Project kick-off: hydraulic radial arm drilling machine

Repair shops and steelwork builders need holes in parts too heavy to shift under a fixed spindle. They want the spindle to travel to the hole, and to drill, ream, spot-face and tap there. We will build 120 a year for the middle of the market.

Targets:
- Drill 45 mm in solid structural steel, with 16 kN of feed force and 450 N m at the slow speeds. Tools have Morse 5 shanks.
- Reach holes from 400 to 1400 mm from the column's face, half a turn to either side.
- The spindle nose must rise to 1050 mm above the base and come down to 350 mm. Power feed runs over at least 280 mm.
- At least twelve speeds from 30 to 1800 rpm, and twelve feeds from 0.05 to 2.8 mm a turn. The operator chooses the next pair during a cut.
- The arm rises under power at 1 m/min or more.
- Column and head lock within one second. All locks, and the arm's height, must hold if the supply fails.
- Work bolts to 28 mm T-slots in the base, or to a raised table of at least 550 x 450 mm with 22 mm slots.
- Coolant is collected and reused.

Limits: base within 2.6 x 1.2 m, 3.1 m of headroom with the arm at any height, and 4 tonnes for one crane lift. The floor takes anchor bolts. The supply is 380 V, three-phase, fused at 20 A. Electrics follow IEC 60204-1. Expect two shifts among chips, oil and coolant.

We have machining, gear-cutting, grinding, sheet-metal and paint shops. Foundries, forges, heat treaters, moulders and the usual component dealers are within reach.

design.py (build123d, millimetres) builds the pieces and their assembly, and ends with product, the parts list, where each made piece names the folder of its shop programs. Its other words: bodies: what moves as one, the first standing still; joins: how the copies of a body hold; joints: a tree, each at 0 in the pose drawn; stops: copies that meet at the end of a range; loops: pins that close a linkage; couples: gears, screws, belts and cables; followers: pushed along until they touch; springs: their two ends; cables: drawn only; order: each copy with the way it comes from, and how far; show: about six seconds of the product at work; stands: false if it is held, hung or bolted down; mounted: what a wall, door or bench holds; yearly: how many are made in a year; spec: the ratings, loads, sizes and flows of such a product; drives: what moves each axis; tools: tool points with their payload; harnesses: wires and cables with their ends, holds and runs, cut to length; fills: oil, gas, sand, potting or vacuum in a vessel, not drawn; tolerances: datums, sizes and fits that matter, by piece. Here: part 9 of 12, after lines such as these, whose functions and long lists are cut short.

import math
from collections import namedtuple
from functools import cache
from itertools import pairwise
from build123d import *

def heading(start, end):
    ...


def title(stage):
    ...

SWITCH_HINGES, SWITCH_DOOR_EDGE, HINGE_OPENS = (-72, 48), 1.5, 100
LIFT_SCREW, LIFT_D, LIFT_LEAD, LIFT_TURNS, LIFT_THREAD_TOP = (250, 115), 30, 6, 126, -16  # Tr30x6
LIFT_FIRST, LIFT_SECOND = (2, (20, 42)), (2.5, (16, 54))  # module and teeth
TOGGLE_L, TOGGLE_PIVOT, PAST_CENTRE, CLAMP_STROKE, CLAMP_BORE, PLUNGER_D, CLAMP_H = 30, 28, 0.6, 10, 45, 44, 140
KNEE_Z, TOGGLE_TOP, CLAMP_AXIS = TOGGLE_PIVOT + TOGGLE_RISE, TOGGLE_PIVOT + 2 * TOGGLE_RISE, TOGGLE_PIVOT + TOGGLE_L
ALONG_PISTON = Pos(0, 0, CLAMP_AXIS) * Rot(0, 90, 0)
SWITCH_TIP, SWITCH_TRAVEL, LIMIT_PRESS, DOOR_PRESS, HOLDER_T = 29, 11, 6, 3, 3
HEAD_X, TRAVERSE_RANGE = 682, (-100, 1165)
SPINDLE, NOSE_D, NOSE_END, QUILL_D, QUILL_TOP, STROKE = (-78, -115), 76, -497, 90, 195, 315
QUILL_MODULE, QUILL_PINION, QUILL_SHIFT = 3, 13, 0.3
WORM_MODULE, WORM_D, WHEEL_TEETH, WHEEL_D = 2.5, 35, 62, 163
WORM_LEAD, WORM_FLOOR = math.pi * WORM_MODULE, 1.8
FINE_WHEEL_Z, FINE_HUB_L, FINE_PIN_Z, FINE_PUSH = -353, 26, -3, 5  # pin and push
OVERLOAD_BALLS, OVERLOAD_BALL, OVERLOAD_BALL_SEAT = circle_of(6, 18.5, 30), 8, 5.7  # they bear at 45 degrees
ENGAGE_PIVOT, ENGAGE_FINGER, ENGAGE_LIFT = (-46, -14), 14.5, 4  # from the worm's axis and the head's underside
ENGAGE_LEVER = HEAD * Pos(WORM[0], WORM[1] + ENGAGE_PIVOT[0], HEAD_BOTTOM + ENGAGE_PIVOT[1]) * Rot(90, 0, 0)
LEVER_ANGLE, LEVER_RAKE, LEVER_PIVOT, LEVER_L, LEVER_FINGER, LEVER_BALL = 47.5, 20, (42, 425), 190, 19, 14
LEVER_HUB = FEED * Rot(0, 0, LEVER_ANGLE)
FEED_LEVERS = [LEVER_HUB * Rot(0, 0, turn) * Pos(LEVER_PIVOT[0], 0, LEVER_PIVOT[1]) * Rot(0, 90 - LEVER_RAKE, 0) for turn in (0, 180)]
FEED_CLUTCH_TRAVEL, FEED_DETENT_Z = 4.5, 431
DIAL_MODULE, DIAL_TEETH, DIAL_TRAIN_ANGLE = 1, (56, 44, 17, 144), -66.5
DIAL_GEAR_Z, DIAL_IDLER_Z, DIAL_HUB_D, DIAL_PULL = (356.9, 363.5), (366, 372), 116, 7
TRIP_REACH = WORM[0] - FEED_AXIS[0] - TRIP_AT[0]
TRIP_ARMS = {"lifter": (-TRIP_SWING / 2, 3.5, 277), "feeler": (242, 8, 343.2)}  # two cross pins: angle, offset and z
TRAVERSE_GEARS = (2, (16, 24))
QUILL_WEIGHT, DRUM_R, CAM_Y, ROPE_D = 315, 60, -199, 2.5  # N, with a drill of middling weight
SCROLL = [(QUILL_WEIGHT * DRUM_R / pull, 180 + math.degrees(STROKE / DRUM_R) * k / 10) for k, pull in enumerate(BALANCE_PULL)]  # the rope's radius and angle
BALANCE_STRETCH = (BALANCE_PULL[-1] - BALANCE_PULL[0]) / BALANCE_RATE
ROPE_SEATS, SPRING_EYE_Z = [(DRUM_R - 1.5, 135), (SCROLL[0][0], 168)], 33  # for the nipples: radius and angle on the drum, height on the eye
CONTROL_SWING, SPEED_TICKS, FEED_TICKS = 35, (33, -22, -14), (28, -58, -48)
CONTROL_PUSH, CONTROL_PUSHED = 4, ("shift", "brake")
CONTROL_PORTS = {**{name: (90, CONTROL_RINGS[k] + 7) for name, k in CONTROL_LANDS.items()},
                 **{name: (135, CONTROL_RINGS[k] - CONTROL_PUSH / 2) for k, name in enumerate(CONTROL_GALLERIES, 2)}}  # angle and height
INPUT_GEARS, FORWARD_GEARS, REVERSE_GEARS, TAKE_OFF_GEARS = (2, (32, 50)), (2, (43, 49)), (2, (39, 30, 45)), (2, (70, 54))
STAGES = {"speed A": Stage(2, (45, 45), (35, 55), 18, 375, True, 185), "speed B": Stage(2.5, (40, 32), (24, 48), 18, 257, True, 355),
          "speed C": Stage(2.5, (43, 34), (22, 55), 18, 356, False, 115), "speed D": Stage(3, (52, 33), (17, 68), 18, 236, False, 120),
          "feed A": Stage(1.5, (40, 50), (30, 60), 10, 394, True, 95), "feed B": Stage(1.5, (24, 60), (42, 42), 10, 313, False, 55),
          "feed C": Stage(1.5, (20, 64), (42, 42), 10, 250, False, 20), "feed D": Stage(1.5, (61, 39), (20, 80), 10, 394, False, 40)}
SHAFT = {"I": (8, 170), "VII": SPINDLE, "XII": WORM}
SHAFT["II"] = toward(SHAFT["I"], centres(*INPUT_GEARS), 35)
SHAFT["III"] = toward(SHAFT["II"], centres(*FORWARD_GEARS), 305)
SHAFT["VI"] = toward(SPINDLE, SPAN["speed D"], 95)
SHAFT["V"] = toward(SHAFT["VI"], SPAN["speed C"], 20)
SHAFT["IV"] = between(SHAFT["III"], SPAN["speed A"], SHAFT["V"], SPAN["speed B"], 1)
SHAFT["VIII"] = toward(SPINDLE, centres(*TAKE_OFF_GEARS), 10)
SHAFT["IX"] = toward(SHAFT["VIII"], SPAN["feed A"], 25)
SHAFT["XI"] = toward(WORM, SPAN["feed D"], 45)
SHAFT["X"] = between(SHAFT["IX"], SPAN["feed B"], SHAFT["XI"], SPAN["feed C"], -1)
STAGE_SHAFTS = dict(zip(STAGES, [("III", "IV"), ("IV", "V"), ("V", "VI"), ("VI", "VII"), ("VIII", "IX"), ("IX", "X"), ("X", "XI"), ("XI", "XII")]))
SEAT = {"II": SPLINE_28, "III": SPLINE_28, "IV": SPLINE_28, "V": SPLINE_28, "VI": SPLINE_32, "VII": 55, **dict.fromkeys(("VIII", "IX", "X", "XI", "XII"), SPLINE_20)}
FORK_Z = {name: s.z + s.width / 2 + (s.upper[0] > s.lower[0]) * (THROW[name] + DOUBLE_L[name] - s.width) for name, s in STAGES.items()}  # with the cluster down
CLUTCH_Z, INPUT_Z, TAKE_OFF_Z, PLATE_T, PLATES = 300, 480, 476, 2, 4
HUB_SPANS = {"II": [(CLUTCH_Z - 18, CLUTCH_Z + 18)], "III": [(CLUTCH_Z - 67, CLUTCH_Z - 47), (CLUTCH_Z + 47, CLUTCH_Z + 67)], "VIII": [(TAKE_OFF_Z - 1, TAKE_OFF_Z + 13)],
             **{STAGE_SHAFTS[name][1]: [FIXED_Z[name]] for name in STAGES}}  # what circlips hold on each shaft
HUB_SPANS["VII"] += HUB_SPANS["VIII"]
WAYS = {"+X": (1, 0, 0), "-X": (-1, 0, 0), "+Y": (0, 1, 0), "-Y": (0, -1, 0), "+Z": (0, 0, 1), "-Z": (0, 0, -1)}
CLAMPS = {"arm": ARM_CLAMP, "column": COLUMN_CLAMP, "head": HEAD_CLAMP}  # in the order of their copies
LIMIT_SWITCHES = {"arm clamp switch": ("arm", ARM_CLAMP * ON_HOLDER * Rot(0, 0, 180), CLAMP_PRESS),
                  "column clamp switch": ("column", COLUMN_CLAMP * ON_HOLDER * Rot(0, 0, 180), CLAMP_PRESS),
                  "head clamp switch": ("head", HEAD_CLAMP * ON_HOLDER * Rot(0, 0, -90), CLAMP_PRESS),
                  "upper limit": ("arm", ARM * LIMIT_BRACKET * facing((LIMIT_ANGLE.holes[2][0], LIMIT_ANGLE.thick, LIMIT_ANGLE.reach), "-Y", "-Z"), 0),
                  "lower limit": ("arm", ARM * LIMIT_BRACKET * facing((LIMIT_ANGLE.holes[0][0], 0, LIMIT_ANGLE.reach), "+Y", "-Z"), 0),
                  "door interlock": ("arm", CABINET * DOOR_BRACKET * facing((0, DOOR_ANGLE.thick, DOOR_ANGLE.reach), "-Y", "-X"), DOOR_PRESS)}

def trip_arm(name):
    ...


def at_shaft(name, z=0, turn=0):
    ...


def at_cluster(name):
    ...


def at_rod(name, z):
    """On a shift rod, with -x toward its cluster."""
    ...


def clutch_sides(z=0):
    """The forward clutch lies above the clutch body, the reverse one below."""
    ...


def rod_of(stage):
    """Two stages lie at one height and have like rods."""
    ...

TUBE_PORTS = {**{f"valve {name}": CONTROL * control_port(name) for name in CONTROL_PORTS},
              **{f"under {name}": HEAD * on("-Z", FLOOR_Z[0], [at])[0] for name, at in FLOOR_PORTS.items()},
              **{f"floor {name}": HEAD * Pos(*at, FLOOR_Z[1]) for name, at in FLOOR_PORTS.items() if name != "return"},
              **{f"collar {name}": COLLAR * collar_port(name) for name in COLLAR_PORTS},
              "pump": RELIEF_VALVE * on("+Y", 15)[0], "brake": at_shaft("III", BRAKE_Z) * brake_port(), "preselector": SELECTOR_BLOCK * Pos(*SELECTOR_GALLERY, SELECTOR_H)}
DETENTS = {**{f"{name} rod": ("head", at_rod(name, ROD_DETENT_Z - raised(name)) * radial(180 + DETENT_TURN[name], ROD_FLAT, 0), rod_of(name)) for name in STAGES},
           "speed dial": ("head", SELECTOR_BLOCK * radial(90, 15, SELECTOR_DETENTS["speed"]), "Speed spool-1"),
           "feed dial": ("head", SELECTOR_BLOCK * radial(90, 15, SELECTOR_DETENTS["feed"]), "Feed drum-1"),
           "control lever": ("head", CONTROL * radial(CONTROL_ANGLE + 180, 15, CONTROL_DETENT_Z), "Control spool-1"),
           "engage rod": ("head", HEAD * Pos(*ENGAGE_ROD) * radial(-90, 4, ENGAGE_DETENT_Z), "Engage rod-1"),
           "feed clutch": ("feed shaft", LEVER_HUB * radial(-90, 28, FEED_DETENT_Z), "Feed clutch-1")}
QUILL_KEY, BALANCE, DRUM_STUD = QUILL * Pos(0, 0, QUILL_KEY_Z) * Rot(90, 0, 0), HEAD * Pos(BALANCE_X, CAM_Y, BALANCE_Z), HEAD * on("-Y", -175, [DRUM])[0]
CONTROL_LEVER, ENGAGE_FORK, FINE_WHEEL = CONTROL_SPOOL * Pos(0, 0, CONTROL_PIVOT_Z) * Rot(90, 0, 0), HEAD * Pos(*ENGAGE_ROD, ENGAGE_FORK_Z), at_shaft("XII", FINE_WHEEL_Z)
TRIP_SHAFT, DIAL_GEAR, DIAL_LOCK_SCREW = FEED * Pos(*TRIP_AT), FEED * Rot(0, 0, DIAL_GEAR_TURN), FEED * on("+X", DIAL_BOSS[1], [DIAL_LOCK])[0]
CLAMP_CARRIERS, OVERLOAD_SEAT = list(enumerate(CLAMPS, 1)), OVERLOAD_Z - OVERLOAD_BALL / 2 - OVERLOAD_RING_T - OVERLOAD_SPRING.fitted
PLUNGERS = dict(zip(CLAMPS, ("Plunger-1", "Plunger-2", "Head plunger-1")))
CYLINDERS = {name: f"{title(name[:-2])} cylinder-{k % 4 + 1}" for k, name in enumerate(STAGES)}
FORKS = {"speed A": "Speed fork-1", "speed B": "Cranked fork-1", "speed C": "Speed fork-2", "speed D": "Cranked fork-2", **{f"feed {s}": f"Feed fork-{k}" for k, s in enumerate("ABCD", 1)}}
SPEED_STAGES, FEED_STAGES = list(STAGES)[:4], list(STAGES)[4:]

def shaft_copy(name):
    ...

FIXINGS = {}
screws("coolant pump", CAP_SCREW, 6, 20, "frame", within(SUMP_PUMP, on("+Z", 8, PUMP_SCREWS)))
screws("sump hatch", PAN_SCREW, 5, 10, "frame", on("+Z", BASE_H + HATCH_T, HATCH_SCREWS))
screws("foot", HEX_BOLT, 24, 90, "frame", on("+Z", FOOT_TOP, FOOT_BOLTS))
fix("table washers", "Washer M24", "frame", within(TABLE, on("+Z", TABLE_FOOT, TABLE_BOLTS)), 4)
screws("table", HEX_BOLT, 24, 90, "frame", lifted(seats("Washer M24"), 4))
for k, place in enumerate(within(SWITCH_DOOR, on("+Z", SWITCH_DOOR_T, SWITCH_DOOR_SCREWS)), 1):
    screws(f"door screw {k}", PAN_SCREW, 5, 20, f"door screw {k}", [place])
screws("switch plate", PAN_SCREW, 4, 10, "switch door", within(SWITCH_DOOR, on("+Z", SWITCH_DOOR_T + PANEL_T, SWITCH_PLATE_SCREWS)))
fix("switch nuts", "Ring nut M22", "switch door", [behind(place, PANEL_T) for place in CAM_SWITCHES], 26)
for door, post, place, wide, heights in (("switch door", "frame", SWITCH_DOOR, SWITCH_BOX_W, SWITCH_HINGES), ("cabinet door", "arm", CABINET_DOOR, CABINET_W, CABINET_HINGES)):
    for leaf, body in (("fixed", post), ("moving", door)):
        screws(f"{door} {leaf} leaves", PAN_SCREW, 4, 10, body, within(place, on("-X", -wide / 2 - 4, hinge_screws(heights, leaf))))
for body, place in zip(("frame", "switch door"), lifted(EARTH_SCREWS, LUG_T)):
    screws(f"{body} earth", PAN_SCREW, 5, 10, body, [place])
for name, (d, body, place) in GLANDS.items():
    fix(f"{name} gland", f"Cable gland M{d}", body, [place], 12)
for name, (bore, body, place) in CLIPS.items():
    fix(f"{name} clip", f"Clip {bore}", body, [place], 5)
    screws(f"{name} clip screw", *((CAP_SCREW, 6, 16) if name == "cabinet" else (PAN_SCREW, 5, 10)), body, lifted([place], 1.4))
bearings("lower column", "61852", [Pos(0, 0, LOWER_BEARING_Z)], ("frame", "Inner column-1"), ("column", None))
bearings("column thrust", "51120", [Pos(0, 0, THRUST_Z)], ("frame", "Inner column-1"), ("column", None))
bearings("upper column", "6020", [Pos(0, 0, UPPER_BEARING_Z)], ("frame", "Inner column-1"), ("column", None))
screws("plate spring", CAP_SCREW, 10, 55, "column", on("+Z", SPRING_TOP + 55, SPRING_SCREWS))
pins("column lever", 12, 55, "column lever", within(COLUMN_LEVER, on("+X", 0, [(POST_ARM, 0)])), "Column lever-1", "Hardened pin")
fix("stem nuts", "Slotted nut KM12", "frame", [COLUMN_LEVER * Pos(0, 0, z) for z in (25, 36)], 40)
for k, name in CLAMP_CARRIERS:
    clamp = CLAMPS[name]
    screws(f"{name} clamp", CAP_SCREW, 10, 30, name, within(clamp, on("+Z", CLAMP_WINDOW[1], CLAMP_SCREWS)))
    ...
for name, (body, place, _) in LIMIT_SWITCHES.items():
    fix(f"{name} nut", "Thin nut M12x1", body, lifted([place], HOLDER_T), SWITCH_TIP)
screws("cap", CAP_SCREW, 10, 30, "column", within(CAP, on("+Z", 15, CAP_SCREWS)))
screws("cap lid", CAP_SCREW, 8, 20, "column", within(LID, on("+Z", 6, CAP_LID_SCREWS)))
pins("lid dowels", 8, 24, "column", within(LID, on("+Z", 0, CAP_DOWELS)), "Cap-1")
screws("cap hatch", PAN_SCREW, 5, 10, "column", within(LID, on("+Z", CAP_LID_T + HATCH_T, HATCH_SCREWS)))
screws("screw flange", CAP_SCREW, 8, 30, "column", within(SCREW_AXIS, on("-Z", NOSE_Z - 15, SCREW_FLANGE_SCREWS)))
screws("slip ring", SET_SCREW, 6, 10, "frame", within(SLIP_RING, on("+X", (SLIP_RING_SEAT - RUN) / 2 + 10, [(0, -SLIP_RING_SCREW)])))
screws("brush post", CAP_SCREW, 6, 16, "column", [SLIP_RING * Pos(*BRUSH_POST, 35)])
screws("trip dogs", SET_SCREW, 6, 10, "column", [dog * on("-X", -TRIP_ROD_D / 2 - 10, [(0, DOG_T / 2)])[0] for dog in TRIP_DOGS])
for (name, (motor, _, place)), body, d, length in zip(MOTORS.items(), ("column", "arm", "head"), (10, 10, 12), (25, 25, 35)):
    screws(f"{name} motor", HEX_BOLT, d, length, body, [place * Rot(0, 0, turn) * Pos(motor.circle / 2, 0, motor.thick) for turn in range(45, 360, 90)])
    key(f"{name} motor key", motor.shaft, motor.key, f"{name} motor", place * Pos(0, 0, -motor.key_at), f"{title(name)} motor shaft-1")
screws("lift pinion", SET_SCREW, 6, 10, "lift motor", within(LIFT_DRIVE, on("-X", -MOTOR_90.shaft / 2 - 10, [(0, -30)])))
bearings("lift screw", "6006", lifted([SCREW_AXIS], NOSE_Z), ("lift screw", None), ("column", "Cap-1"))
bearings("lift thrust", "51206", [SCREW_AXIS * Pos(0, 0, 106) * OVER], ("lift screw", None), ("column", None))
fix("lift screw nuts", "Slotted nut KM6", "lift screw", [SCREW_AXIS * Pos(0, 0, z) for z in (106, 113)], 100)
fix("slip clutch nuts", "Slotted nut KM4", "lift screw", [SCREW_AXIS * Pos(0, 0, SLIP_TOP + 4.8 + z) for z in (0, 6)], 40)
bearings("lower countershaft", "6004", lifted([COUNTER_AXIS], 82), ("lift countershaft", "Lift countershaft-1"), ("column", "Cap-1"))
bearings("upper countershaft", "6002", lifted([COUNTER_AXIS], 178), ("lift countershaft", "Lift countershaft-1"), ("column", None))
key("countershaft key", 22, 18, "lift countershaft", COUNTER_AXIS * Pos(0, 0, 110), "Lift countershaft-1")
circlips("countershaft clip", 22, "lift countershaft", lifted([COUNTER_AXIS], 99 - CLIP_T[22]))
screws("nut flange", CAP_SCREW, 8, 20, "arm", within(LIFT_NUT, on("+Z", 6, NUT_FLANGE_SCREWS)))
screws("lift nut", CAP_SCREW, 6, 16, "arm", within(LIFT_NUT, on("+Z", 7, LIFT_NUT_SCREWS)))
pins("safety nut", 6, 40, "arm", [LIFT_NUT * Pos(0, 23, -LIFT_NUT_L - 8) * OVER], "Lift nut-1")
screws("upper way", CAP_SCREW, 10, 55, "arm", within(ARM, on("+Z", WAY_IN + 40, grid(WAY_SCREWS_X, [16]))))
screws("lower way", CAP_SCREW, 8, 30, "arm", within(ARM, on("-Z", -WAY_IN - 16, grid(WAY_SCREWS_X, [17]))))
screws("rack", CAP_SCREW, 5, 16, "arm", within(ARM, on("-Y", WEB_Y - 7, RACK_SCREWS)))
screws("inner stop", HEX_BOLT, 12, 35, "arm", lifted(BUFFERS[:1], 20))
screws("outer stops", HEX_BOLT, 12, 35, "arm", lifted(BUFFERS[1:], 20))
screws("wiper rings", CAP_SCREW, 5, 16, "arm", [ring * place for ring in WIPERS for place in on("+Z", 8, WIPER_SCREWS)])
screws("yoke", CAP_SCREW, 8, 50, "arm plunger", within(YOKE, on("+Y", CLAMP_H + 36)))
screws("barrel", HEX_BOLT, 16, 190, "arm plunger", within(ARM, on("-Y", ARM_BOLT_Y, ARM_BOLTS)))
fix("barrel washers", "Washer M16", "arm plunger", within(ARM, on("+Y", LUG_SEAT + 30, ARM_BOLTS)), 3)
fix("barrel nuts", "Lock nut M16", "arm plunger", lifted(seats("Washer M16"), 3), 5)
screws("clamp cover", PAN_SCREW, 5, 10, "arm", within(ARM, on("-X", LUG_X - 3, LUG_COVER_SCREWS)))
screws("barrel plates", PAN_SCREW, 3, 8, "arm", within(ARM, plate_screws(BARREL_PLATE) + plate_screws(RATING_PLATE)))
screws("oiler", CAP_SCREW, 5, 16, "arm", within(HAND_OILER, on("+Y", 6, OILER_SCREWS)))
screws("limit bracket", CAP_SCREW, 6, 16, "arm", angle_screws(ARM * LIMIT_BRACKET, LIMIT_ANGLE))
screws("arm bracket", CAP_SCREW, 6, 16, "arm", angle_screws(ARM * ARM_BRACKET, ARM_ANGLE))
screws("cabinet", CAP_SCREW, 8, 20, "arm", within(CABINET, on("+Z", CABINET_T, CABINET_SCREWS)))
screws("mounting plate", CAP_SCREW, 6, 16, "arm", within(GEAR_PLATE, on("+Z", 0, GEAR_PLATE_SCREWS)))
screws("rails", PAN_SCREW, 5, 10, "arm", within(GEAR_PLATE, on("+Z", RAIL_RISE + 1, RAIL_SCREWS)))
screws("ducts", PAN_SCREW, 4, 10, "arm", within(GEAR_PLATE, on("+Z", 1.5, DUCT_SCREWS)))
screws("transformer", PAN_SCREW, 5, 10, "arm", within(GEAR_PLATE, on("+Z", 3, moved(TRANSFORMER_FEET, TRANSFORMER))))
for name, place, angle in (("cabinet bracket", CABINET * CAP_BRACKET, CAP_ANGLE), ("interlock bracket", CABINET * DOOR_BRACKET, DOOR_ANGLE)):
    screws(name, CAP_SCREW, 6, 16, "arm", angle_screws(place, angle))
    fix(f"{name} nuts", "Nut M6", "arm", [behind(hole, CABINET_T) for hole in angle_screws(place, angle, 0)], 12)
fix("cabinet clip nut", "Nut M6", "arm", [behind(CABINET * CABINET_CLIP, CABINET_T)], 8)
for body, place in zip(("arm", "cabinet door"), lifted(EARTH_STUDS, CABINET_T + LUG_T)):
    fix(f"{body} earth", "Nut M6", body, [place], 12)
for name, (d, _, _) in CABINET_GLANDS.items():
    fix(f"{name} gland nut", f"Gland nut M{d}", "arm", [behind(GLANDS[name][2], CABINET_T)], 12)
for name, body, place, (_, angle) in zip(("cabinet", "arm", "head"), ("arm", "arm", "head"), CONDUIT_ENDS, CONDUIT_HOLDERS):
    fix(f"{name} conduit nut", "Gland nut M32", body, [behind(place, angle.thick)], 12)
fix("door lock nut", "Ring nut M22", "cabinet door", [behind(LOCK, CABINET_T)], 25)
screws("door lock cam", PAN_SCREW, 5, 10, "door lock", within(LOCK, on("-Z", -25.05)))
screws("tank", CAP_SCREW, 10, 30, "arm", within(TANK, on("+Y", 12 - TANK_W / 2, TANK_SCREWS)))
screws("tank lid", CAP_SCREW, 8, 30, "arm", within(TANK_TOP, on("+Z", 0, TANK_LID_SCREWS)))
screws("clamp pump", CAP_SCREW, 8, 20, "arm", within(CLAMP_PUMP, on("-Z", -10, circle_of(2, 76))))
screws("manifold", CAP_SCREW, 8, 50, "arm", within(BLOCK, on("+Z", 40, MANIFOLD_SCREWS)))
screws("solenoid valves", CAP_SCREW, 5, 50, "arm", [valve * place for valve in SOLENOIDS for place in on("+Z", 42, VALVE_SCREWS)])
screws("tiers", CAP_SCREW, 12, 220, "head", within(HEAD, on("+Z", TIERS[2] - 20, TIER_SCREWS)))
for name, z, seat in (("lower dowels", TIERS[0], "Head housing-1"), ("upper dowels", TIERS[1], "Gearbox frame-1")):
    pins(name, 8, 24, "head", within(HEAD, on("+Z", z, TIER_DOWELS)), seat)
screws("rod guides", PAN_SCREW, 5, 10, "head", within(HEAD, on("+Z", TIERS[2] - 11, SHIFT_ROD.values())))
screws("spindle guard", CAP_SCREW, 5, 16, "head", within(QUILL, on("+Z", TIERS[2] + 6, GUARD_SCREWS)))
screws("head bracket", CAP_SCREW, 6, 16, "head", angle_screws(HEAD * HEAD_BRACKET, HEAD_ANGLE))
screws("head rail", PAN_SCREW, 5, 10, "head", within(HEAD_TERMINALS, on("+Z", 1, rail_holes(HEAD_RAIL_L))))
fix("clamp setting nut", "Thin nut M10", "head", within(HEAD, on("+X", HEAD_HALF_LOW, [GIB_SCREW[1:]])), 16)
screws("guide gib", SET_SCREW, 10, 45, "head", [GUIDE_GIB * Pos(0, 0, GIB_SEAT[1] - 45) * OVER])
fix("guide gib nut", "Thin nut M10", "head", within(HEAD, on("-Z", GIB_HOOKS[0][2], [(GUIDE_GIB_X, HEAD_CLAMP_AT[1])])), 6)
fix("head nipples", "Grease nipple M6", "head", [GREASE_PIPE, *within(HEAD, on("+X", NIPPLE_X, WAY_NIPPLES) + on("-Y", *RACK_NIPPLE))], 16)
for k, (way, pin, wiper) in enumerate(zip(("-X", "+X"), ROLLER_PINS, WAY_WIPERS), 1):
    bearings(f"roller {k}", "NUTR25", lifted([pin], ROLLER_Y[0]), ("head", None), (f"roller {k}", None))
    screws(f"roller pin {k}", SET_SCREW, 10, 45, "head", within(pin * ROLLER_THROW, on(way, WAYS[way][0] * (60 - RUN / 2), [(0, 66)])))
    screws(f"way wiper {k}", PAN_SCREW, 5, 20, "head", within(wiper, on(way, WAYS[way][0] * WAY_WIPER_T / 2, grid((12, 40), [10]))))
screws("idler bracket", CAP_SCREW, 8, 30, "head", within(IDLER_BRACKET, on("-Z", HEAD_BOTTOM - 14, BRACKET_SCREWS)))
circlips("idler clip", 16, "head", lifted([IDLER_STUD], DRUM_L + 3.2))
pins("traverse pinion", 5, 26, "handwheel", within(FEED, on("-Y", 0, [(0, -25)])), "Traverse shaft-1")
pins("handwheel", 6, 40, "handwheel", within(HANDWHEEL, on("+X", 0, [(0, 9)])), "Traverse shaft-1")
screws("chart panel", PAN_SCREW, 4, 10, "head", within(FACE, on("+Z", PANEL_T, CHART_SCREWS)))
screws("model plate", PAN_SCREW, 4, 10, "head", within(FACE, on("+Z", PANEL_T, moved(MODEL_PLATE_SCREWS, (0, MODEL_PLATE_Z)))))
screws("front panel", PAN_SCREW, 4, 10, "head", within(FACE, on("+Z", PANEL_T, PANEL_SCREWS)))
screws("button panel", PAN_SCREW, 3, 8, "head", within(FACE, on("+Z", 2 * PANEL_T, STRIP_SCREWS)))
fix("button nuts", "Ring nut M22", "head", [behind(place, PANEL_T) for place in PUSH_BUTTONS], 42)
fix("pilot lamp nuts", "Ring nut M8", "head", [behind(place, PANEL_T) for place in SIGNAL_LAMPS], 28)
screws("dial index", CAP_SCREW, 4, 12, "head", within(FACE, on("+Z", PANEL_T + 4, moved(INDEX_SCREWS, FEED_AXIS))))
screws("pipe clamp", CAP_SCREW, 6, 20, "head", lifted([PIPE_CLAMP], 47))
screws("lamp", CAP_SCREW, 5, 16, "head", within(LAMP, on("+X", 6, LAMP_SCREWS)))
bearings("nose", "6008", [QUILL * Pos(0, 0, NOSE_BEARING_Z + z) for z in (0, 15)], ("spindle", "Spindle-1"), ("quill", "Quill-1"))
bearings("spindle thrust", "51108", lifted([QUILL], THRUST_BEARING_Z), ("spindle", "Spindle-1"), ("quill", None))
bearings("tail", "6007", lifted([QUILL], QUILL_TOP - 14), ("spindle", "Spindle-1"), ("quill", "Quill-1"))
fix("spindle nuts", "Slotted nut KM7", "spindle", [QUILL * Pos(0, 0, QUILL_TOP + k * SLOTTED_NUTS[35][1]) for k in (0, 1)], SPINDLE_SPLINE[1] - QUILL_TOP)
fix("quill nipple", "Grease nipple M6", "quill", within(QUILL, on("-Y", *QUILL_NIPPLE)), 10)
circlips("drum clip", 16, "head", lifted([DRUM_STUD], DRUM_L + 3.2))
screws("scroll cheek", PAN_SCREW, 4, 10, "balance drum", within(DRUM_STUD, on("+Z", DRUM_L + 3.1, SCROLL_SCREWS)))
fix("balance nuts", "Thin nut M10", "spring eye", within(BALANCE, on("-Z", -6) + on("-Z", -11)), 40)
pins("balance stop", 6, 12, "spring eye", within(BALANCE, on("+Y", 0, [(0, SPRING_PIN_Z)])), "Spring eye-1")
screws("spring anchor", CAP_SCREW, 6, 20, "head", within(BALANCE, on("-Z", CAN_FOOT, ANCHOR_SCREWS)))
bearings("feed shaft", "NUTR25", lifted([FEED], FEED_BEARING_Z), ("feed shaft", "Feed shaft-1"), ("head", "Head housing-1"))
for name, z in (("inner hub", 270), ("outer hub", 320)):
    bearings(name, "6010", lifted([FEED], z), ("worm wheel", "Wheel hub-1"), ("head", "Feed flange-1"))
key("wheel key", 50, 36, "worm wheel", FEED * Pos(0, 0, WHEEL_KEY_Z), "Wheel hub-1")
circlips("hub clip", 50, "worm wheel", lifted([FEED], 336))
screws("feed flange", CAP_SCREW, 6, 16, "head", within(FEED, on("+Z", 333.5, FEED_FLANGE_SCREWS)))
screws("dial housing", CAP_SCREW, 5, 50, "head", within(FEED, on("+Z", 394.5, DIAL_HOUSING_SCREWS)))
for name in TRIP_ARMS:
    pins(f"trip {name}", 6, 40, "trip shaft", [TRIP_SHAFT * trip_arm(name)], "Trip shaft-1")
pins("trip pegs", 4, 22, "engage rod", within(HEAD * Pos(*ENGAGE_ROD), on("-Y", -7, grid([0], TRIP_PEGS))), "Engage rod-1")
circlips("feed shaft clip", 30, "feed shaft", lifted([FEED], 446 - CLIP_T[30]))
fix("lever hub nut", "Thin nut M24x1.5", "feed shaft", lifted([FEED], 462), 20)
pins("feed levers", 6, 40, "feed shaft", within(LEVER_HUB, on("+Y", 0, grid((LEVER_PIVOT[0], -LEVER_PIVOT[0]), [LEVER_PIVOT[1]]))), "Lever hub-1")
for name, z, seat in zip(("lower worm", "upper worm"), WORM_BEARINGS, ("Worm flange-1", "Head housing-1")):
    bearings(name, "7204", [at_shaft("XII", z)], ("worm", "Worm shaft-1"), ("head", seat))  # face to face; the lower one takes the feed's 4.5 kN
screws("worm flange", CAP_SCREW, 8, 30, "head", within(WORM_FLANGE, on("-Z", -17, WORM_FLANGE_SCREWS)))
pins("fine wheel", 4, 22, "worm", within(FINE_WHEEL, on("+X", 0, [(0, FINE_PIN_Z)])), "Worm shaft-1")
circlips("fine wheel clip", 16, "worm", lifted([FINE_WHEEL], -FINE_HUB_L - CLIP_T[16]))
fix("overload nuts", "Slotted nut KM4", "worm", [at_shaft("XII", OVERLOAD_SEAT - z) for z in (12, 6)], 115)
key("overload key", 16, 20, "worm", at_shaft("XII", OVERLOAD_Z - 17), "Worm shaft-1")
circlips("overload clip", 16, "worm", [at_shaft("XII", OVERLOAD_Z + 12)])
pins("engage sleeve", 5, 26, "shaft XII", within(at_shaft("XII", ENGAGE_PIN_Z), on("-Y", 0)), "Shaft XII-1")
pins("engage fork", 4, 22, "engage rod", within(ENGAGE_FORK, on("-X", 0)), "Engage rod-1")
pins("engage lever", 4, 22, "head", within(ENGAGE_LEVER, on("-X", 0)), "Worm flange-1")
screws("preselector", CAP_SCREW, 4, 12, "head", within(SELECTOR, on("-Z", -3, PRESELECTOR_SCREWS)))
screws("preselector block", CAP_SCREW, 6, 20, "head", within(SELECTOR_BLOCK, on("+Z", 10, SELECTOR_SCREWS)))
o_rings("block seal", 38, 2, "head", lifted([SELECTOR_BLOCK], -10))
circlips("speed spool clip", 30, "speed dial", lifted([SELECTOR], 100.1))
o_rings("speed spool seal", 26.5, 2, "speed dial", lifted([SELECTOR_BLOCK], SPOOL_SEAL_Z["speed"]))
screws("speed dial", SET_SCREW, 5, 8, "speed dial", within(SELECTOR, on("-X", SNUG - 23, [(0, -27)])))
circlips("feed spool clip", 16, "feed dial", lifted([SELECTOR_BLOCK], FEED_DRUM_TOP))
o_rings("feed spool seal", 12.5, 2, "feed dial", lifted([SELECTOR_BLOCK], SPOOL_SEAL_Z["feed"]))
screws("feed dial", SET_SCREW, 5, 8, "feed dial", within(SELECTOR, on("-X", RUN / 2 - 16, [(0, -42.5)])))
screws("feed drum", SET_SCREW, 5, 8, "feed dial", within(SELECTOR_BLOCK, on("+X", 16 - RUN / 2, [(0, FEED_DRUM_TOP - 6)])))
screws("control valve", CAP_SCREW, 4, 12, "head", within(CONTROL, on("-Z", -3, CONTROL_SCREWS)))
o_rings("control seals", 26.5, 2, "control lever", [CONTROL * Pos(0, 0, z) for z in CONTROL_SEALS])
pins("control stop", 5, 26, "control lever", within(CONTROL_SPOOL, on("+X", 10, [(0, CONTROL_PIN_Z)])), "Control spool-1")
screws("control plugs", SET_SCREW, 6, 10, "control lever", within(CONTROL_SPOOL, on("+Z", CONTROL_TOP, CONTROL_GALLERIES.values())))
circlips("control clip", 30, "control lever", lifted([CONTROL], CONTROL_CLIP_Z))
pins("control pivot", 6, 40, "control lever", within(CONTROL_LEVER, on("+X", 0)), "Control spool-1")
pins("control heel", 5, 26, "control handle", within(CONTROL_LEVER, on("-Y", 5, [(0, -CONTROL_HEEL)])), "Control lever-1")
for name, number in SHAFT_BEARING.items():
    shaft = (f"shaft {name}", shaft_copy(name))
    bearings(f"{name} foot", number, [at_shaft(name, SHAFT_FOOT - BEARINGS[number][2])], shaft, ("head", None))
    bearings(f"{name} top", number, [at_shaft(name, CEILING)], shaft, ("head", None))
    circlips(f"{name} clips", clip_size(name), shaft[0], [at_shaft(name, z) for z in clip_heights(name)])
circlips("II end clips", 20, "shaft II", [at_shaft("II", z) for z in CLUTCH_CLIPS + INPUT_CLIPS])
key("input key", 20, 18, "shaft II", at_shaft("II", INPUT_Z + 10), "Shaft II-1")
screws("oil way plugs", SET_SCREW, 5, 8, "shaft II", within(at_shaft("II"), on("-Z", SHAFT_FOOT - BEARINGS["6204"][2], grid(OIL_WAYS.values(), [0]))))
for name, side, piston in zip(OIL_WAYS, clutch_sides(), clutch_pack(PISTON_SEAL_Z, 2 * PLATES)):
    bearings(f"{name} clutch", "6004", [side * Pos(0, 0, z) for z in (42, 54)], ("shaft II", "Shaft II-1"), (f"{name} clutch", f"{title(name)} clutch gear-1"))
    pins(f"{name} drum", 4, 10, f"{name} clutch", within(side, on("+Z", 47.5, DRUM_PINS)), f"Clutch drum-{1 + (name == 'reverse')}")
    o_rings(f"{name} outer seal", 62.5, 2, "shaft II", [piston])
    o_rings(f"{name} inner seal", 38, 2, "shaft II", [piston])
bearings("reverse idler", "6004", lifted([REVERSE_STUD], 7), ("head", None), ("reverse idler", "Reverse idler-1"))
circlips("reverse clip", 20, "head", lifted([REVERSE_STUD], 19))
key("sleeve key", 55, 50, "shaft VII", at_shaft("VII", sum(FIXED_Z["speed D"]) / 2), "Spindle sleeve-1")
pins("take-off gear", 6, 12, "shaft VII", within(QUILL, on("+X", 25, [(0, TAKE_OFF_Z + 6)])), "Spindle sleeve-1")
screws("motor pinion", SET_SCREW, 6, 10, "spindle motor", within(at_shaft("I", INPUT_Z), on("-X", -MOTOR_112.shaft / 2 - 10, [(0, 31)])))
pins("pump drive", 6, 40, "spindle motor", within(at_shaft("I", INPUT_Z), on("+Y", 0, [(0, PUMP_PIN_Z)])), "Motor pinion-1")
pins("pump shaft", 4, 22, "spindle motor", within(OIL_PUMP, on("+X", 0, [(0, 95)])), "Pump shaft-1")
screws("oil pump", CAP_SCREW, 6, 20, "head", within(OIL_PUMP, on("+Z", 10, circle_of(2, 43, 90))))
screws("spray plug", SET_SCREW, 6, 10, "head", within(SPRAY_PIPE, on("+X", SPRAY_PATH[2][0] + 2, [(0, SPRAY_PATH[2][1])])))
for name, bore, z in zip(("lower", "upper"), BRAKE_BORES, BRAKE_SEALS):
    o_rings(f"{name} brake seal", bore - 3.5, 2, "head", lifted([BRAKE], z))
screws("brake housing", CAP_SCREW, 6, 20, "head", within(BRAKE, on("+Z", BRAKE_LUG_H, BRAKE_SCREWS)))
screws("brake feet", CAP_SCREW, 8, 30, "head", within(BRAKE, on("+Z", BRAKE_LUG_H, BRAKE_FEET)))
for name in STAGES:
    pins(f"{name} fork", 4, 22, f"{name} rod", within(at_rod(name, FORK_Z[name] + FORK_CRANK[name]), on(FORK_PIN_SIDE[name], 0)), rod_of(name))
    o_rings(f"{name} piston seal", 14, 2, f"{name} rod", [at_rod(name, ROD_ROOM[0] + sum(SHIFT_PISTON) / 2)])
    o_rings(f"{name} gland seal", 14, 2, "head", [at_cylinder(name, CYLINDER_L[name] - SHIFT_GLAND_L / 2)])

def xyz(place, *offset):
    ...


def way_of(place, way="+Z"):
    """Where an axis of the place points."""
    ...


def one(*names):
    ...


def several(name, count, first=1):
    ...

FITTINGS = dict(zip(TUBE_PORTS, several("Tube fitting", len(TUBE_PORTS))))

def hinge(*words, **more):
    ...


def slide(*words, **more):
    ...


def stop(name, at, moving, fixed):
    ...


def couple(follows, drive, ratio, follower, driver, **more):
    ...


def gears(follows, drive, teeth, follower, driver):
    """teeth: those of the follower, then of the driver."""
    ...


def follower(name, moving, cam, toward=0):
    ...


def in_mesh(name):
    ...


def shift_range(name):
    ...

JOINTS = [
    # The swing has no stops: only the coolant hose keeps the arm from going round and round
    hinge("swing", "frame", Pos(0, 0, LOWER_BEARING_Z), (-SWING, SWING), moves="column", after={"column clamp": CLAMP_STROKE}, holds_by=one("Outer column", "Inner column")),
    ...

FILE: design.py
STOPS = [
    stop("traverse", TRAVERSE_RANGE[0], "Head housing-1", "Stop sleeve-1"), stop("traverse", TRAVERSE_RANGE[1], "Head housing-1", "Stop sleeve-3"),
    *(stop("quill", at, "Quill key-1", "Head housing-1") for at in (0, STROKE)),
    stop("switch door", 0, "Switch door-1", "Switch door seal-1"), stop("switch door", HINGE_OPENS, "Switch door-1", "Hinge pin leaf-1"),
    stop("cabinet door", 0, "Cabinet seal-1", "Cabinet-1"), stop("cabinet door", HINGE_OPENS, "Cabinet door-1", "Hinge pin leaf-3"),
    *(stop("control lever.turn", side * CONTROL_SWING, FIXINGS["control stop"].copies[0], "Control valve body-1") for side in (-1, 1)),
    stop("control lever.slide", 0, "Control spool-1", "Control valve body-1"), stop("control lever.slide", -CONTROL_PUSH, FIXINGS["control stop"].copies[0], "Control valve body-1"),
    stop("feed clutch", 0, "Feed clutch-1", FIXINGS["feed shaft clip"].copies[0]), stop("feed clutch", -FEED_CLUTCH_TRAVEL, "Feed clutch-1", "Wheel hub-1"),
    stop("dial pinion.slide", 0, "Dial nut-1", "Dial housing-1"), stop("dial pinion.slide", DIAL_PULL, "Dial sleeve-1", "Dial housing-1"),
    *(stop("fine feed wheel.slide", at, "Fine feed wheel-1", *FIXINGS[use].copies) for at, use in ((0, "fine wheel clip"), (FINE_PUSH, "fine wheel"))),
    stop("engage rod", 0, "Engage rod-1", "Worm flange-1"), stop("engage sleeve", ENGAGE_LIFT, "Engage sleeve-1", FIXINGS["engage sleeve"].copies[0]),
]
LOOPS = [
    *({"type": "slot", "between": ["feed clutch", f"feed lever {k}"], "at": xyz(place, 0, 0, -LEVER_FINGER), "axis": way_of(place, "+Y"), "along": way_of(LEVER_HUB, "+X")}
      for k, place in enumerate(FEED_LEVERS, 1)),
    {"type": "slot", "between": ["engage rod", "engage lever"], "at": xyz(ENGAGE_LEVER, 0, 0, -ENGAGE_FINGER), "axis": WAYS["+X"], "along": WAYS["+Y"]},
    {"type": "slot", "between": ["trip shaft", "engage rod"], "at": xyz(TRIP_SHAFT, TRIP_REACH, -ENGAGE_LIFT / 2, TRIP_ARMS["lifter"][2]), "axis": WAYS["-Y"], "along": way_of(TRIP_SHAFT * trip_arm("lifter"))},
]
COUPLES = [  # as drawn: forward, in one of the 16 speeds and one of the 16 feeds; shifting a cluster or opening a clutch changes them
    couple("lift screw", "lift", -360 / LIFT_LEAD, "Lift screw-1", "Lift nut-1"),
    gears("lift countershaft", "lift screw", LIFT_SECOND[1], "Lift countershaft", "Lift gear"), gears("lift motor", "lift countershaft", LIFT_FIRST[1], "Lift pinion", "Lift counter gear"),
    couple("rack idler", "traverse", math.degrees(2 / (TRAVERSE_GEARS[0] * TRAVERSE_GEARS[1][1])), "Traverse idler-1", "Rack-1"),
    gears("handwheel", "rack idler", TRAVERSE_GEARS[1], "Traverse pinion", "Traverse idler"),
    couple("feed shaft", "quill", math.degrees(2 / (QUILL_MODULE * QUILL_PINION)), "Feed shaft-1", "Quill-1"),
    {"follows": "balance drum", "drive": "quill", "ratio": -math.degrees(1 / DRUM_R), "cable": True},
    {"follows": "spring eye", "drive": "balance drum", "ratio": -BALANCE_STRETCH / math.degrees(STROKE / DRUM_R), "cable": True},  # the scroll's mean ratio
    gears("dial idler", "feed shaft", DIAL_TEETH[1::-1], "Dial idler", "Feed clutch"), gears("dial pinion.turn", "dial idler", DIAL_TEETH[2:0:-1], "Dial sleeve", "Dial idler"),
    gears("depth dial", "dial pinion.turn", DIAL_TEETH[:1:-1], "Dial gear", "Dial pinion"),
    # from the spindle back to its motor
    couple("shaft VII", "spindle", 1, "Spindle sleeve-1", "Spindle-1"),
    *(gears(*(f"shaft {shaft}" for shaft in STAGE_SHAFTS[name]), in_mesh(name), f"{title(name)} cluster", f"{title(name)} double gear") for name in SPEED_STAGES[::-1]),
    gears("forward clutch", "shaft III", FORWARD_GEARS[1], "Forward clutch gear", "Forward gear"),
    gears("reverse idler", "shaft III", REVERSE_GEARS[1][1:], "Reverse idler", "Reverse gear"),
    gears("reverse clutch", "reverse idler", REVERSE_GEARS[1][:2], "Reverse clutch gear", "Reverse idler"),
    couple("shaft II", "forward clutch", 1, "Inner clutch plate-1", "Outer clutch plate-1", friction=True),
    gears("spindle motor", "shaft II", INPUT_GEARS[1], "Motor pinion", "Input gear"),
    # from the spindle on to the worm wheel, which turns the feed shaft once the feed levers close the feed clutch
    gears("shaft VIII", "shaft VII", TAKE_OFF_GEARS[1][::-1], "Feed input gear", "Take-off gear"),
    *(gears(*(f"shaft {shaft}" for shaft in STAGE_SHAFTS[name][::-1]), in_mesh(name)[::-1], f"{title(name)} double gear", f"{title(name)} cluster") for name in FEED_STAGES),
    couple("overload", "shaft XII", 1, "Overload upper half-1", "Engage sleeve-1"), couple("worm", "overload", 1, "Overload ball-1", "Overload upper half-1"),
    couple("worm wheel", "worm", 1 / WHEEL_TEETH, "Worm wheel-1", "Worm shaft-1"),
]
FOLLOWERS = [
    follower("column lever", "Thrust button-1", "Plunger-2", 1), follower("engage sleeve", "Engage sleeve-1", "Engage fork-1"), follower("trip shaft", *FIXINGS["trip feeler"].copies, "Depth dial-1"),
    follower("overload slip", "Overload ball-1", "Overload upper half-1", 1), follower("control handle", *FIXINGS["control heel"].copies, "Control valve body-1", 1),
    *(follower(name, f"Limit switch plunger-{k}", striker, 1) for k, (name, striker) in enumerate(zip(LIMIT_SWITCHES, [*several("Clamp piston", 3), *several("Trip dog", 2), "Cabinet door-1"]), 1)),
    *(follower(f"{name} detent", f"Detent ball-{k}", seat, -1) for k, (name, (_, _, seat)) in enumerate(DETENTS.items(), 1)),
]
DRIVES = [
    {"joint": "spindle", "by": one("Spindle motor case", "Spindle motor shaft"), "rated": 340, "peak": 500, "speed": 605},  # in the gear drawn, 101 rpm; the slower gears may be loaded to 500 N m
    {"joint": "lift", "by": one("Lift motor case", "Lift motor shaft"), "rated": 20000, "peak": 22500, "speed": 19.7},  # at its peak the slip clutch gives
    {"joint": "clamp motor", "by": one("Clamp motor case", "Clamp motor shaft"), "rated": 5.1, "peak": 11, "speed": 8340},
]
for k, name in CLAMP_CARRIERS:
    clamp, piston = CLAMPS[name], [f"Clamp body-{k}", f"Clamp piston-{k}"]
    JOINTS += [slide(f"{name} clamp", name, clamp * ALONG_PISTON, (0, CLAMP_STROKE), moves=f"{name} clamp piston"),
               hinge(f"{name} lower toggles", name, clamp * Pos(0, 0, TOGGLE_PIVOT), way="+Y"),
               hinge(f"{name} upper toggles", f"{name} lower toggles", clamp * Pos(-PAST_CENTRE, 0, KNEE_Z), way="+Y"),
               slide(f"{name} plunger", name, clamp * Pos(0, 0, TOGGLE_TOP))]
    LOOPS += [{"type": "slot", "between": [f"{name} clamp piston", f"{name} lower toggles"], "at": xyz(clamp, -PAST_CENTRE, 0, KNEE_Z), "axis": way_of(clamp, "+Y"), "along": way_of(clamp)},
              {"between": [f"{name} upper toggles", f"{name} plunger"], "at": xyz(clamp, 0, 0, TOGGLE_TOP), "axis": way_of(clamp, "+Y")}]
    STOPS += [stop(f"{name} clamp", 0, *piston[::-1]), stop(f"{name} clamp", CLAMP_STROKE, piston[1], f"Clamp plug-{k}")]
    DRIVES.append({"joint": f"{name} clamp", "by": piston, "rated": 4900, "peak": 7100, "speed": 29})  # on the ring, and on the full bore; two at a time

for k, name in enumerate(STAGES, 1):
    JOINTS += [slide(f"{name} rod", "head", at_rod(name, FORK_Z[name]), shift_range(name)), slide(f"{name} cluster", f"shaft {STAGE_SHAFTS[name][0]}", at_cluster(name), shift_range(name))]
    STOPS += [stop(f"{name} rod", at, rod_of(name), end) for at, end in zip(shift_range(name), (CYLINDERS[name], f"Rod guide-{k}"))]
    COUPLES.append(couple(f"{name} cluster", f"{name} rod", 1, f"{title(name)} cluster-1", FORKS[name]))
    DRIVES.append({"joint": f"{name} rod", "by": [CYLINDERS[name], rod_of(name)], "rated": 200, "peak": 300, "speed": 50})


def on_drum(body, radius, angle, z):
    place = DRUM_STUD * Rot(0, 0, angle) * Pos(radius, 0, z)
    return [body, xyz(place), way_of(place, "+Y")]


BALANCE_ROPE = [  # from the quill round the drum to its nipple, and from the scroll's nipple to the spring
    [["quill", xyz(QUILL_KEY, 0, 4.5, 72), WAYS["+Z"]], *(on_drum("head" if k < 5 else "balance drum", DRUM_R, 45 * k, 10 + k / 2) for k in range(12))],
    [on_drum("balance drum", *ROPE_SEATS[1], 24), on_drum("balance drum", *SCROLL[0], 24), ["spring eye", xyz(BALANCE, 0, 0, SPRING_EYE_Z), WAYS["-Z"]]],
]


# ================================================================ order of assembly
def moves_of(place, moves):
    """Each move is a way of the place and a length."""
    return [[round(length * v, 3) for v in way_of(place, way)] for way, length in zip(moves[::2], moves[1::2])]


def put(copies, *moves, place=Pos(), **more):
    """A step; its moves lead from the fitted place outward."""
    copies = [copies] if isinstance(copies, str) else copies
    if len(moves) == 2:
        return {"put": copies, "from": way_of(place, moves[0]), "travel": moves[1], **more}
    return {"put": copies, **({"path": moves_of(place, moves)} if moves else {}), **more}


def put_each(copies, *moves, **more):
    return [put(copy, *moves, **more) for copy in copies]


def fit(*uses, travel=0, then=()):
    """Standard parts go in along their own axes; then: further moves, in the machine's ways."""
    steps = []
    for use in uses:
        fixing, ways = FIXINGS[use], {}
        for copy, place in zip(fixing.copies, fixing.places):
            ways.setdefault(tuple(way_of(place, "+X" if fixing.piece.startswith("Key") else "+Z")), []).append(copy)
        for way, copies in ways.items():
            length = travel or fixing.length + 2
            steps.append({"put": copies, **({"path": [[length * v for v in way], *moves_of(Pos(), then)]} if then else {"from": way, "travel": length})})
    return steps


def parts(use):
    return FIXINGS[use].copies


def rings(use, k=0):
    return [parts(f"{use} {ring}")[k] for ring in ("inner", "outer")]


def unit(name, steps, *moves, **more):
    """Built aside, then put as one."""
    return [{"group": name, "steps": steps}, put(f"@{name}", *moves, **more)]


def switch_parts(name):
    k = list(LIMIT_SWITCHES).index(name) + 1
    return [f"Limit switch-{k}", f"Limit switch plunger-{k}"]


def fit_switch(name):
    return [put(switch_parts(name), "-Z", SWITCH_TIP + 3, place=LIMIT_SWITCHES[name][1]), *fit(f"{name} nut")]


def screw_in(copies, place, travel, *then):
    """Along the place's z; then: further moves, in the machine's ways."""
    return {"put": copies, "path": moves_of(place, ("+Z", travel)) + moves_of(Pos(), then)} if then else put(copies, "+Z", travel, place=place)


def fit_detent(name, travel=20, *then):
    k = list(DETENTS).index(name) + 1
    return screw_in([f"Detent-{k}", f"Detent ball-{k}"], DETENTS[name][1], travel, *then)


def fit_ports(*names, then=()):
    return [screw_in([FITTINGS[name]], TUBE_PORTS[name], 10, *then) for name in names]


def fit_motor(name, travel, *shaft_parts):
    bolts = FIXINGS[f"{name} motor"]
    return [*unit(f"{name} motor", [put(one(f"{title(name)} motor case", f"{title(name)} motor shaft")), *fit(f"{name} motor key"), *shaft_parts], "+Z", travel),
            *(put(copy, "+Z", bolts.length + 0.5, "+X", 25, place=place) for copy, place in zip(bolts.copies, bolts.places))]


def fit_clamp(name, ports, out, far):
    k, clamp = list(CLAMPS).index(name) + 1, {"place": CLAMPS[name]}
    links = [put(PLUNGERS[name]), put(several("Toggle", 2, 4 * k - 1), "-Z", 25, **clamp), *fit(f"{name} top pin", travel=45)]
    body = [put(f"Clamp body-{k}"), *fit(f"{name} rod seal", travel=60),
            *unit(f"{name} clamp piston", [put(f"Clamp piston-{k}"), *fit(f"{name} piston seal")], "+X", 105, **clamp),
            *put_each([f"Plug seal-{k}", f"Clamp plug-{k}"], "+X", 20, **clamp), *put_each([f"Toggle seat-{k}", several("Toggle", 2, 4 * k - 3)], "-X", 75, **clamp), *fit(f"{name} pivot"),
            *unit(f"{name} toggles", links, "+Z", 105, **clamp), *fit(f"{name} knee", travel=50), *put_each(ports, "+Z", 60, **clamp)]
    return [*unit(f"{name} clamp", body, out, far, **clamp), *fit(f"{name} clamp"),
            *unit(f"{name} clamp switch", [put(f"Switch holder-{k}"), *fit_switch(f"{name} clamp switch")], "-X", 20, out, far, **clamp), put(parts(f"{name} holder"), "-X", 14, "+Z", 30, out, far, **clamp)]


def fit_hinges(door, first, place):
    return [*(put([f"Hinge pin leaf-{k}", f"Hinge door leaf-{k}"], "-X", 20, place=place) for k in (first, first + 1)), *fit(f"{door} fixed leaves", f"{door} moving leaves", travel=30)]


def fit_clips(*names):
    return fit(*(f"{name} clip{part}" for name in names for part in ("", " screw")))


def clutch_steps(name, k):
    side = {"place": clutch_sides()[k]}
    pack = [f"{piece}-{PLATES * k + n}" for n in range(1, PLATES + 1) for piece in ("Inner clutch plate", "Wave washer", "Outer clutch plate")]
    gear = [put(f"{title(name)} clutch gear-1"), put(f"Clutch drum-{k + 1}", "-Z", 10, **side), put(parts(f"{name} drum"), "-Z", 35, **side),
            *(put(rings(f"{name} clutch", n), "+Z", 30, **side) for n in (0, 1))]
    return [*unit(f"{name} piston", [put(f"Clutch piston-{k + 1}"), *fit(f"{name} outer seal", f"{name} inner seal")], "+Z", 220, **side),
            *put_each([*pack, f"Clutch backing plate-{k + 1}"], "+Z", 220, **side), *unit(f"{name} clutch gear", gear, "+Z", 220, **side)]


def shaft_steps(name):
    """A gearbox shaft with all that it carries, slid on from its ends."""
    def above(*copies):
        return put_each(copies, "+Z", 320)

    def below(*copies):
        return put_each(copies, "-Z", 320)

    clips, ends = parts(f"{name} clips"), parts("II end clips")
    cluster, double = ([f"{title(stage)} {gear}-1" for stage, pair in STAGE_SHAFTS.items() if pair[k] == name] for k, gear in enumerate(("cluster", "double gear")))
    if name == "II":
        steps = [*fit("oil way plugs"), *above(clips[0], "Clutch body-1", clips[1]), *clutch_steps("forward", 0), *clutch_steps("reverse", 1), *below(*ends[1::-1]), *above(ends[2]),
                 *unit("oil collar", [put("Oil collar-1"), *fit_ports("collar forward", "collar reverse")], "+Z", 160), *above(*ends[3:5]), *fit("input key"), *above("Input gear-1", ends[5])]
    elif name == "III":
        brake = [put("Brake housing-1"), *unit("brake piston", [put("Brake piston-1"), put(parts("lower brake seal"), "-Z", 12), *fit("upper brake seal")], "-Z", 70),
                 *put_each(one("Brake spring", "Brake base"), "-Z", 60), *fit("brake housing"), *fit_ports("brake")]
        pack = [f"{('Outer', 'Inner')[k % 2]} clutch plate-{2 * PLATES + 1 + k // 2}" for k in range(7)]
        steps = [*above(clips[2], "Forward gear-1", clips[3], *cluster), *below("Clutch backing plate-3", *pack[::-1]), *unit("brake", brake, "-Z", 135), *below(clips[1], "Reverse gear-1", clips[0])]
    elif name == "VII":
        steps = [*below(clips[1]), *fit("sleeve key"), *below(*double, clips[0], "Oil thrower-1"), *above(clips[2]), *fit("take-off gear"), *above("Take-off gear-1", clips[3])]
    else:
        stage = next((stage for stage, pair in STAGE_SHAFTS.items() if pair[0] == name), None)
        steps = [*above(clips[0], *(double or one("Feed input gear")), clips[1]), *(below if stage and STAGES[stage].z < HUB_SPANS[name][0][0] else above)(*cluster)]
    return [put(shaft_copy(name)), *steps, *below(rings(f"{name} foot")), *above(rings(f"{name} top"))]


def fit_cylinder(k, name):
    """Rod and gland are fitted on the bench; the cylinder is then pressed into the empty housing by its rim."""
    rod, gland = [put(rod_of(name)), put(parts(f"{name} piston seal"), "-Z", 25)], [put(f"Shift gland-{k}"), *fit(f"{name} gland seal")]
    return unit(f"{name} cylinder", [put(CYLINDERS[name]), *unit(f"{name} rod", rod, "+Z", 90), *unit(f"{name} gland", gland, "+Z", 260)], "+Z", 110)


# The shafts are meshed in a fixture and lowered into the housing together, the forks over their rods.
GEAR_TRAIN = unit("shaft VII", shaft_steps("VII"))
for stages, shafts in ((FEED_STAGES, list(SEAT)[5:]), (SPEED_STAGES, list(SEAT)[5::-1])):
    for mate, name in pairwise(shafts):
        GEAR_TRAIN += unit(f"shaft {name}", shaft_steps(name), "+X", 150, place=Rot(0, 0, heading(SHAFT[mate], SHAFT[name])))
    for name in stages:
        GEAR_TRAIN.append(put(FORKS[name], "+X", 150, place=at_rod(name, 0)))

WINDOW = ("-Y", 330)  # out through the opening behind the chart panel

FEED_WORKS = [
    put(rings("feed shaft"), "-Y", 300),
    put("Idler stud-2", "-Y", 180), *unit("balance drum", [put("Balance drum-1"), put("Scroll cheek-1", "-Y", 5), *fit("scroll cheek")], "-Y", 45, "+X", 40, "-Z", 32, "-Y", 130), *fit("drum clip", travel=125),
    *unit("quill", [put("Spindle-1"), *put_each(["Nose seal-1", rings("nose"), rings("nose", 1), "Spindle spacer-1", rings("spindle thrust"), "Quill-1", rings("tail")], "+Z", 1010),
                    *put_each(parts("spindle nuts"), "+Z", 600), *fit("quill nipple")], "-Z", 1010),
    put("Quill key-1", "-Y", 200),
    *unit("balance", [put("Spring anchor-1"), put("Balance spring-1", "-Z", 390),
                      *unit("spring eye", [put("Spring eye-1"), put("Spring seat-1", "-Z", 65), *put_each(parts("balance nuts"), "-Z", 52), *fit("balance stop")], "-Z", 85),
                      put("Spring cap-1", "-Z", 30)], "-Z", 390), *fit("spring anchor"),
    put("Feed shaft-1", "-Y", 300),
    *unit("worm wheel", [put("Wheel hub-1"), *fit("wheel key"), put("Worm wheel-1", "+Y", 50), put(rings("inner hub"), "-Y", 95),
                         *unit("feed flange", [put("Trip shaft-1"), *fit("trip lifter"), put("Feed flange-1", "-Y", 95), *fit("trip feeler")], "-Y", 95),
                         put(rings("outer hub"), "-Y", 95), *fit("hub clip")], "-Y", 260),
    *fit("feed flange"),
    *unit("worm", [put("Worm shaft-1"), put(rings("upper worm"), "+Z", 175)], "-Z", 3 * WORM_LEAD, "+X", 10.3, "-Z", 370, lead=-WORM_LEAD, at=xyz(at_shaft("XII"))),
    *put_each(parts("overload nuts"), "+Z", 112, *WINDOW), *fit("overload key", then=WINDOW),
    put("Overload spring-1", "+Z", 100, *WINDOW), *put_each(one("Overload ring", "Overload lower half"), "+Z", 50, *WINDOW),
    *put_each([several("Overload ball", len(OVERLOAD_BALLS)), "Overload upper half-1", parts("overload clip")], "+Z", 25, *WINDOW),
    *unit("engage sleeve", [put("Engage sleeve-1"), put("Engage fork-1", "-Y", 30)], "+Z", 8, *WINDOW), put("Engage rod-1", "-Z", 410), *fit("engage fork", then=WINDOW),
    *fit("trip pegs", travel=22, then=("+Z", 270, *WINDOW)), fit_detent("engage rod", 65),
    *unit("worm flange", [put("Worm flange-1"), put(rings("lower worm"), "+Z", 20)], "-Z", 95), *fit("worm flange"),
    put("Engage lever-1", "-Y", 50), *fit("engage lever", travel=50), put("Engage knob-1", "-Y", 15),
]
VALVE_WORKS = [
    put("Preselector body-1", "-Z", 105), *fit("preselector"),
    *unit("preselector block", [put("Preselector block-1"), put(parts("block seal"), "-Z", 15), *fit_ports("preselector")], "+Z", 110), *fit("preselector block"),
    *unit("speed spool", [put("Speed spool-1"), *fit("speed spool seal", travel=135)], "-Z", 680), put(parts("speed spool clip"), "+X", 40),
    put("Speed dial-1", "-Z", 30), *fit("speed dial"), put("Feed drum-1", "+Z", 110),
    *unit("feed spool", [put("Feed spool-1"), *fit("feed spool seal", travel=135), put("Feed dial-1", "-Z", 20), *fit("feed dial")], "-Z", 820), *fit("feed drum", "feed spool clip"),
    fit_detent("speed dial"), fit_detent("feed dial"),
    *unit("control valve", [put("Control spool-1"), *fit("control plugs"), *put_each(parts("control seals"), "+Z", 100), put("Control valve body-1", "+Z", 115),
                            *fit("control stop"), put("Control spring-1", "+Z", 35), *fit("control clip")], "-Z", 155),
    *fit("control valve"), fit_detent("control lever", 20, "+Y", 70, "+Z", 340, *WINDOW), *fit("fine wheel"), *put_each(["Fine feed wheel-1", parts("fine wheel clip")], "-Z", 35),
    *put_each(one("Control lever", "Control knob"), "+Z", 60, place=CONTROL_LEVER), *fit("control pivot", "control heel", travel=45),
    *fit_ports(*(f"valve {name}" for name in CONTROL_PORTS), then=("+Y", 45, "+Z", 370, *WINDOW)),
]
GEARBOX = [
    *(step for k, name in enumerate(STAGES, 1) for step in fit_cylinder(k, name)), put(one("Stand pipe", "Floor seal", "Reverse stud", "Collar stay"), "+Z", 110),
    *unit("reverse idler", [put("Reverse idler-1"), put(rings("reverse idler"), "+Z", 20)], "+Z", 90), *fit("reverse clip"),
    *unit("oil pump", [put(one("Oil pump case", "Oil pump rotor")), *put_each(one("Head relief valve", "Suction strainer"), "-X", 15), put("Union-13", "+Z", 10), *fit_ports("pump"),
                       put("Pump shaft-1", "+Z", 25), *fit("pump shaft")], "+Z", 95), *fit("oil pump"),
    *unit("gear train", GEAR_TRAIN, "+Z", 630), *fit("brake feet"), *fit("engage sleeve", travel=110),
    *fit(*(f"{name} fork" for name in STAGES), travel=22.5, then=("+Z", 250)), put(several("Rod guide", len(STAGES)), "+Z", 70),
    *(fit_detent(f"{name} rod", 9, *("-X", 22, "+Y", 45) * (name == "feed A"), "+Z", 80) for name in STAGES),
    *unit("spray pipe", [put("Spray pipe-1"), *fit("spray plug")], "+Z", 220),
    *fit("lower dowels"), put("Gearbox frame-1", "+Z", 390), *fit("upper dowels"),
    put("Gearbox cover-1", "+Z", 260), *fit("tiers", "rod guides"), put("Filler plug-3", "+Z", 10),
    put("Spindle guard-1", "+Z", 165), *fit("spindle guard"), *fit_motor("spindle", 90, put("Motor pinion-1", "-Z", 50), *fit("motor pinion"), *fit("pump drive", travel=45)), *fit_clips("motor"),
]
HEAD_FRONT_WORKS = [
    put("Front panel-1", "-Y", 160), *fit("front panel"), put("Dial index-1", "-Y", 10), *fit("dial index"),
    put("Model plate-1", "-Y", 10), *fit("model plate"), put("Sight glass-3", "-Y", 15),
    *unit("depth dial", [put("Depth dial-1"), put("Dial gear-1", "-Y", 10)], "-Y", 145),
    *unit("dial housing", [put("Feed clutch-1"), put("Dial housing-1", "-Y", 95), *put_each(one("Dial sleeve", "Dial pinion", "Dial idler", "Dial idler pin"), "+Y", 60),
                           put("Dial nut-1", "-Y", 15), put("Dial lock screw-1", "+X", 20)], "-Y", 125), *fit("dial housing"), *fit("feed shaft clip", travel=36),
    put("Lever hub-1", "-Y", 80), *fit("lever hub nut"), fit_detent("feed clutch", 28),
    put("Feed lever-1", "+X", 40, place=LEVER_HUB), put("Feed lever-2", "-X", 40, place=LEVER_HUB), *fit("feed levers", travel=62),
    *(put(f"Feed knob-{k}", "+Z", 20, place=place) for k, place in enumerate(FEED_LEVERS, 1)),
]
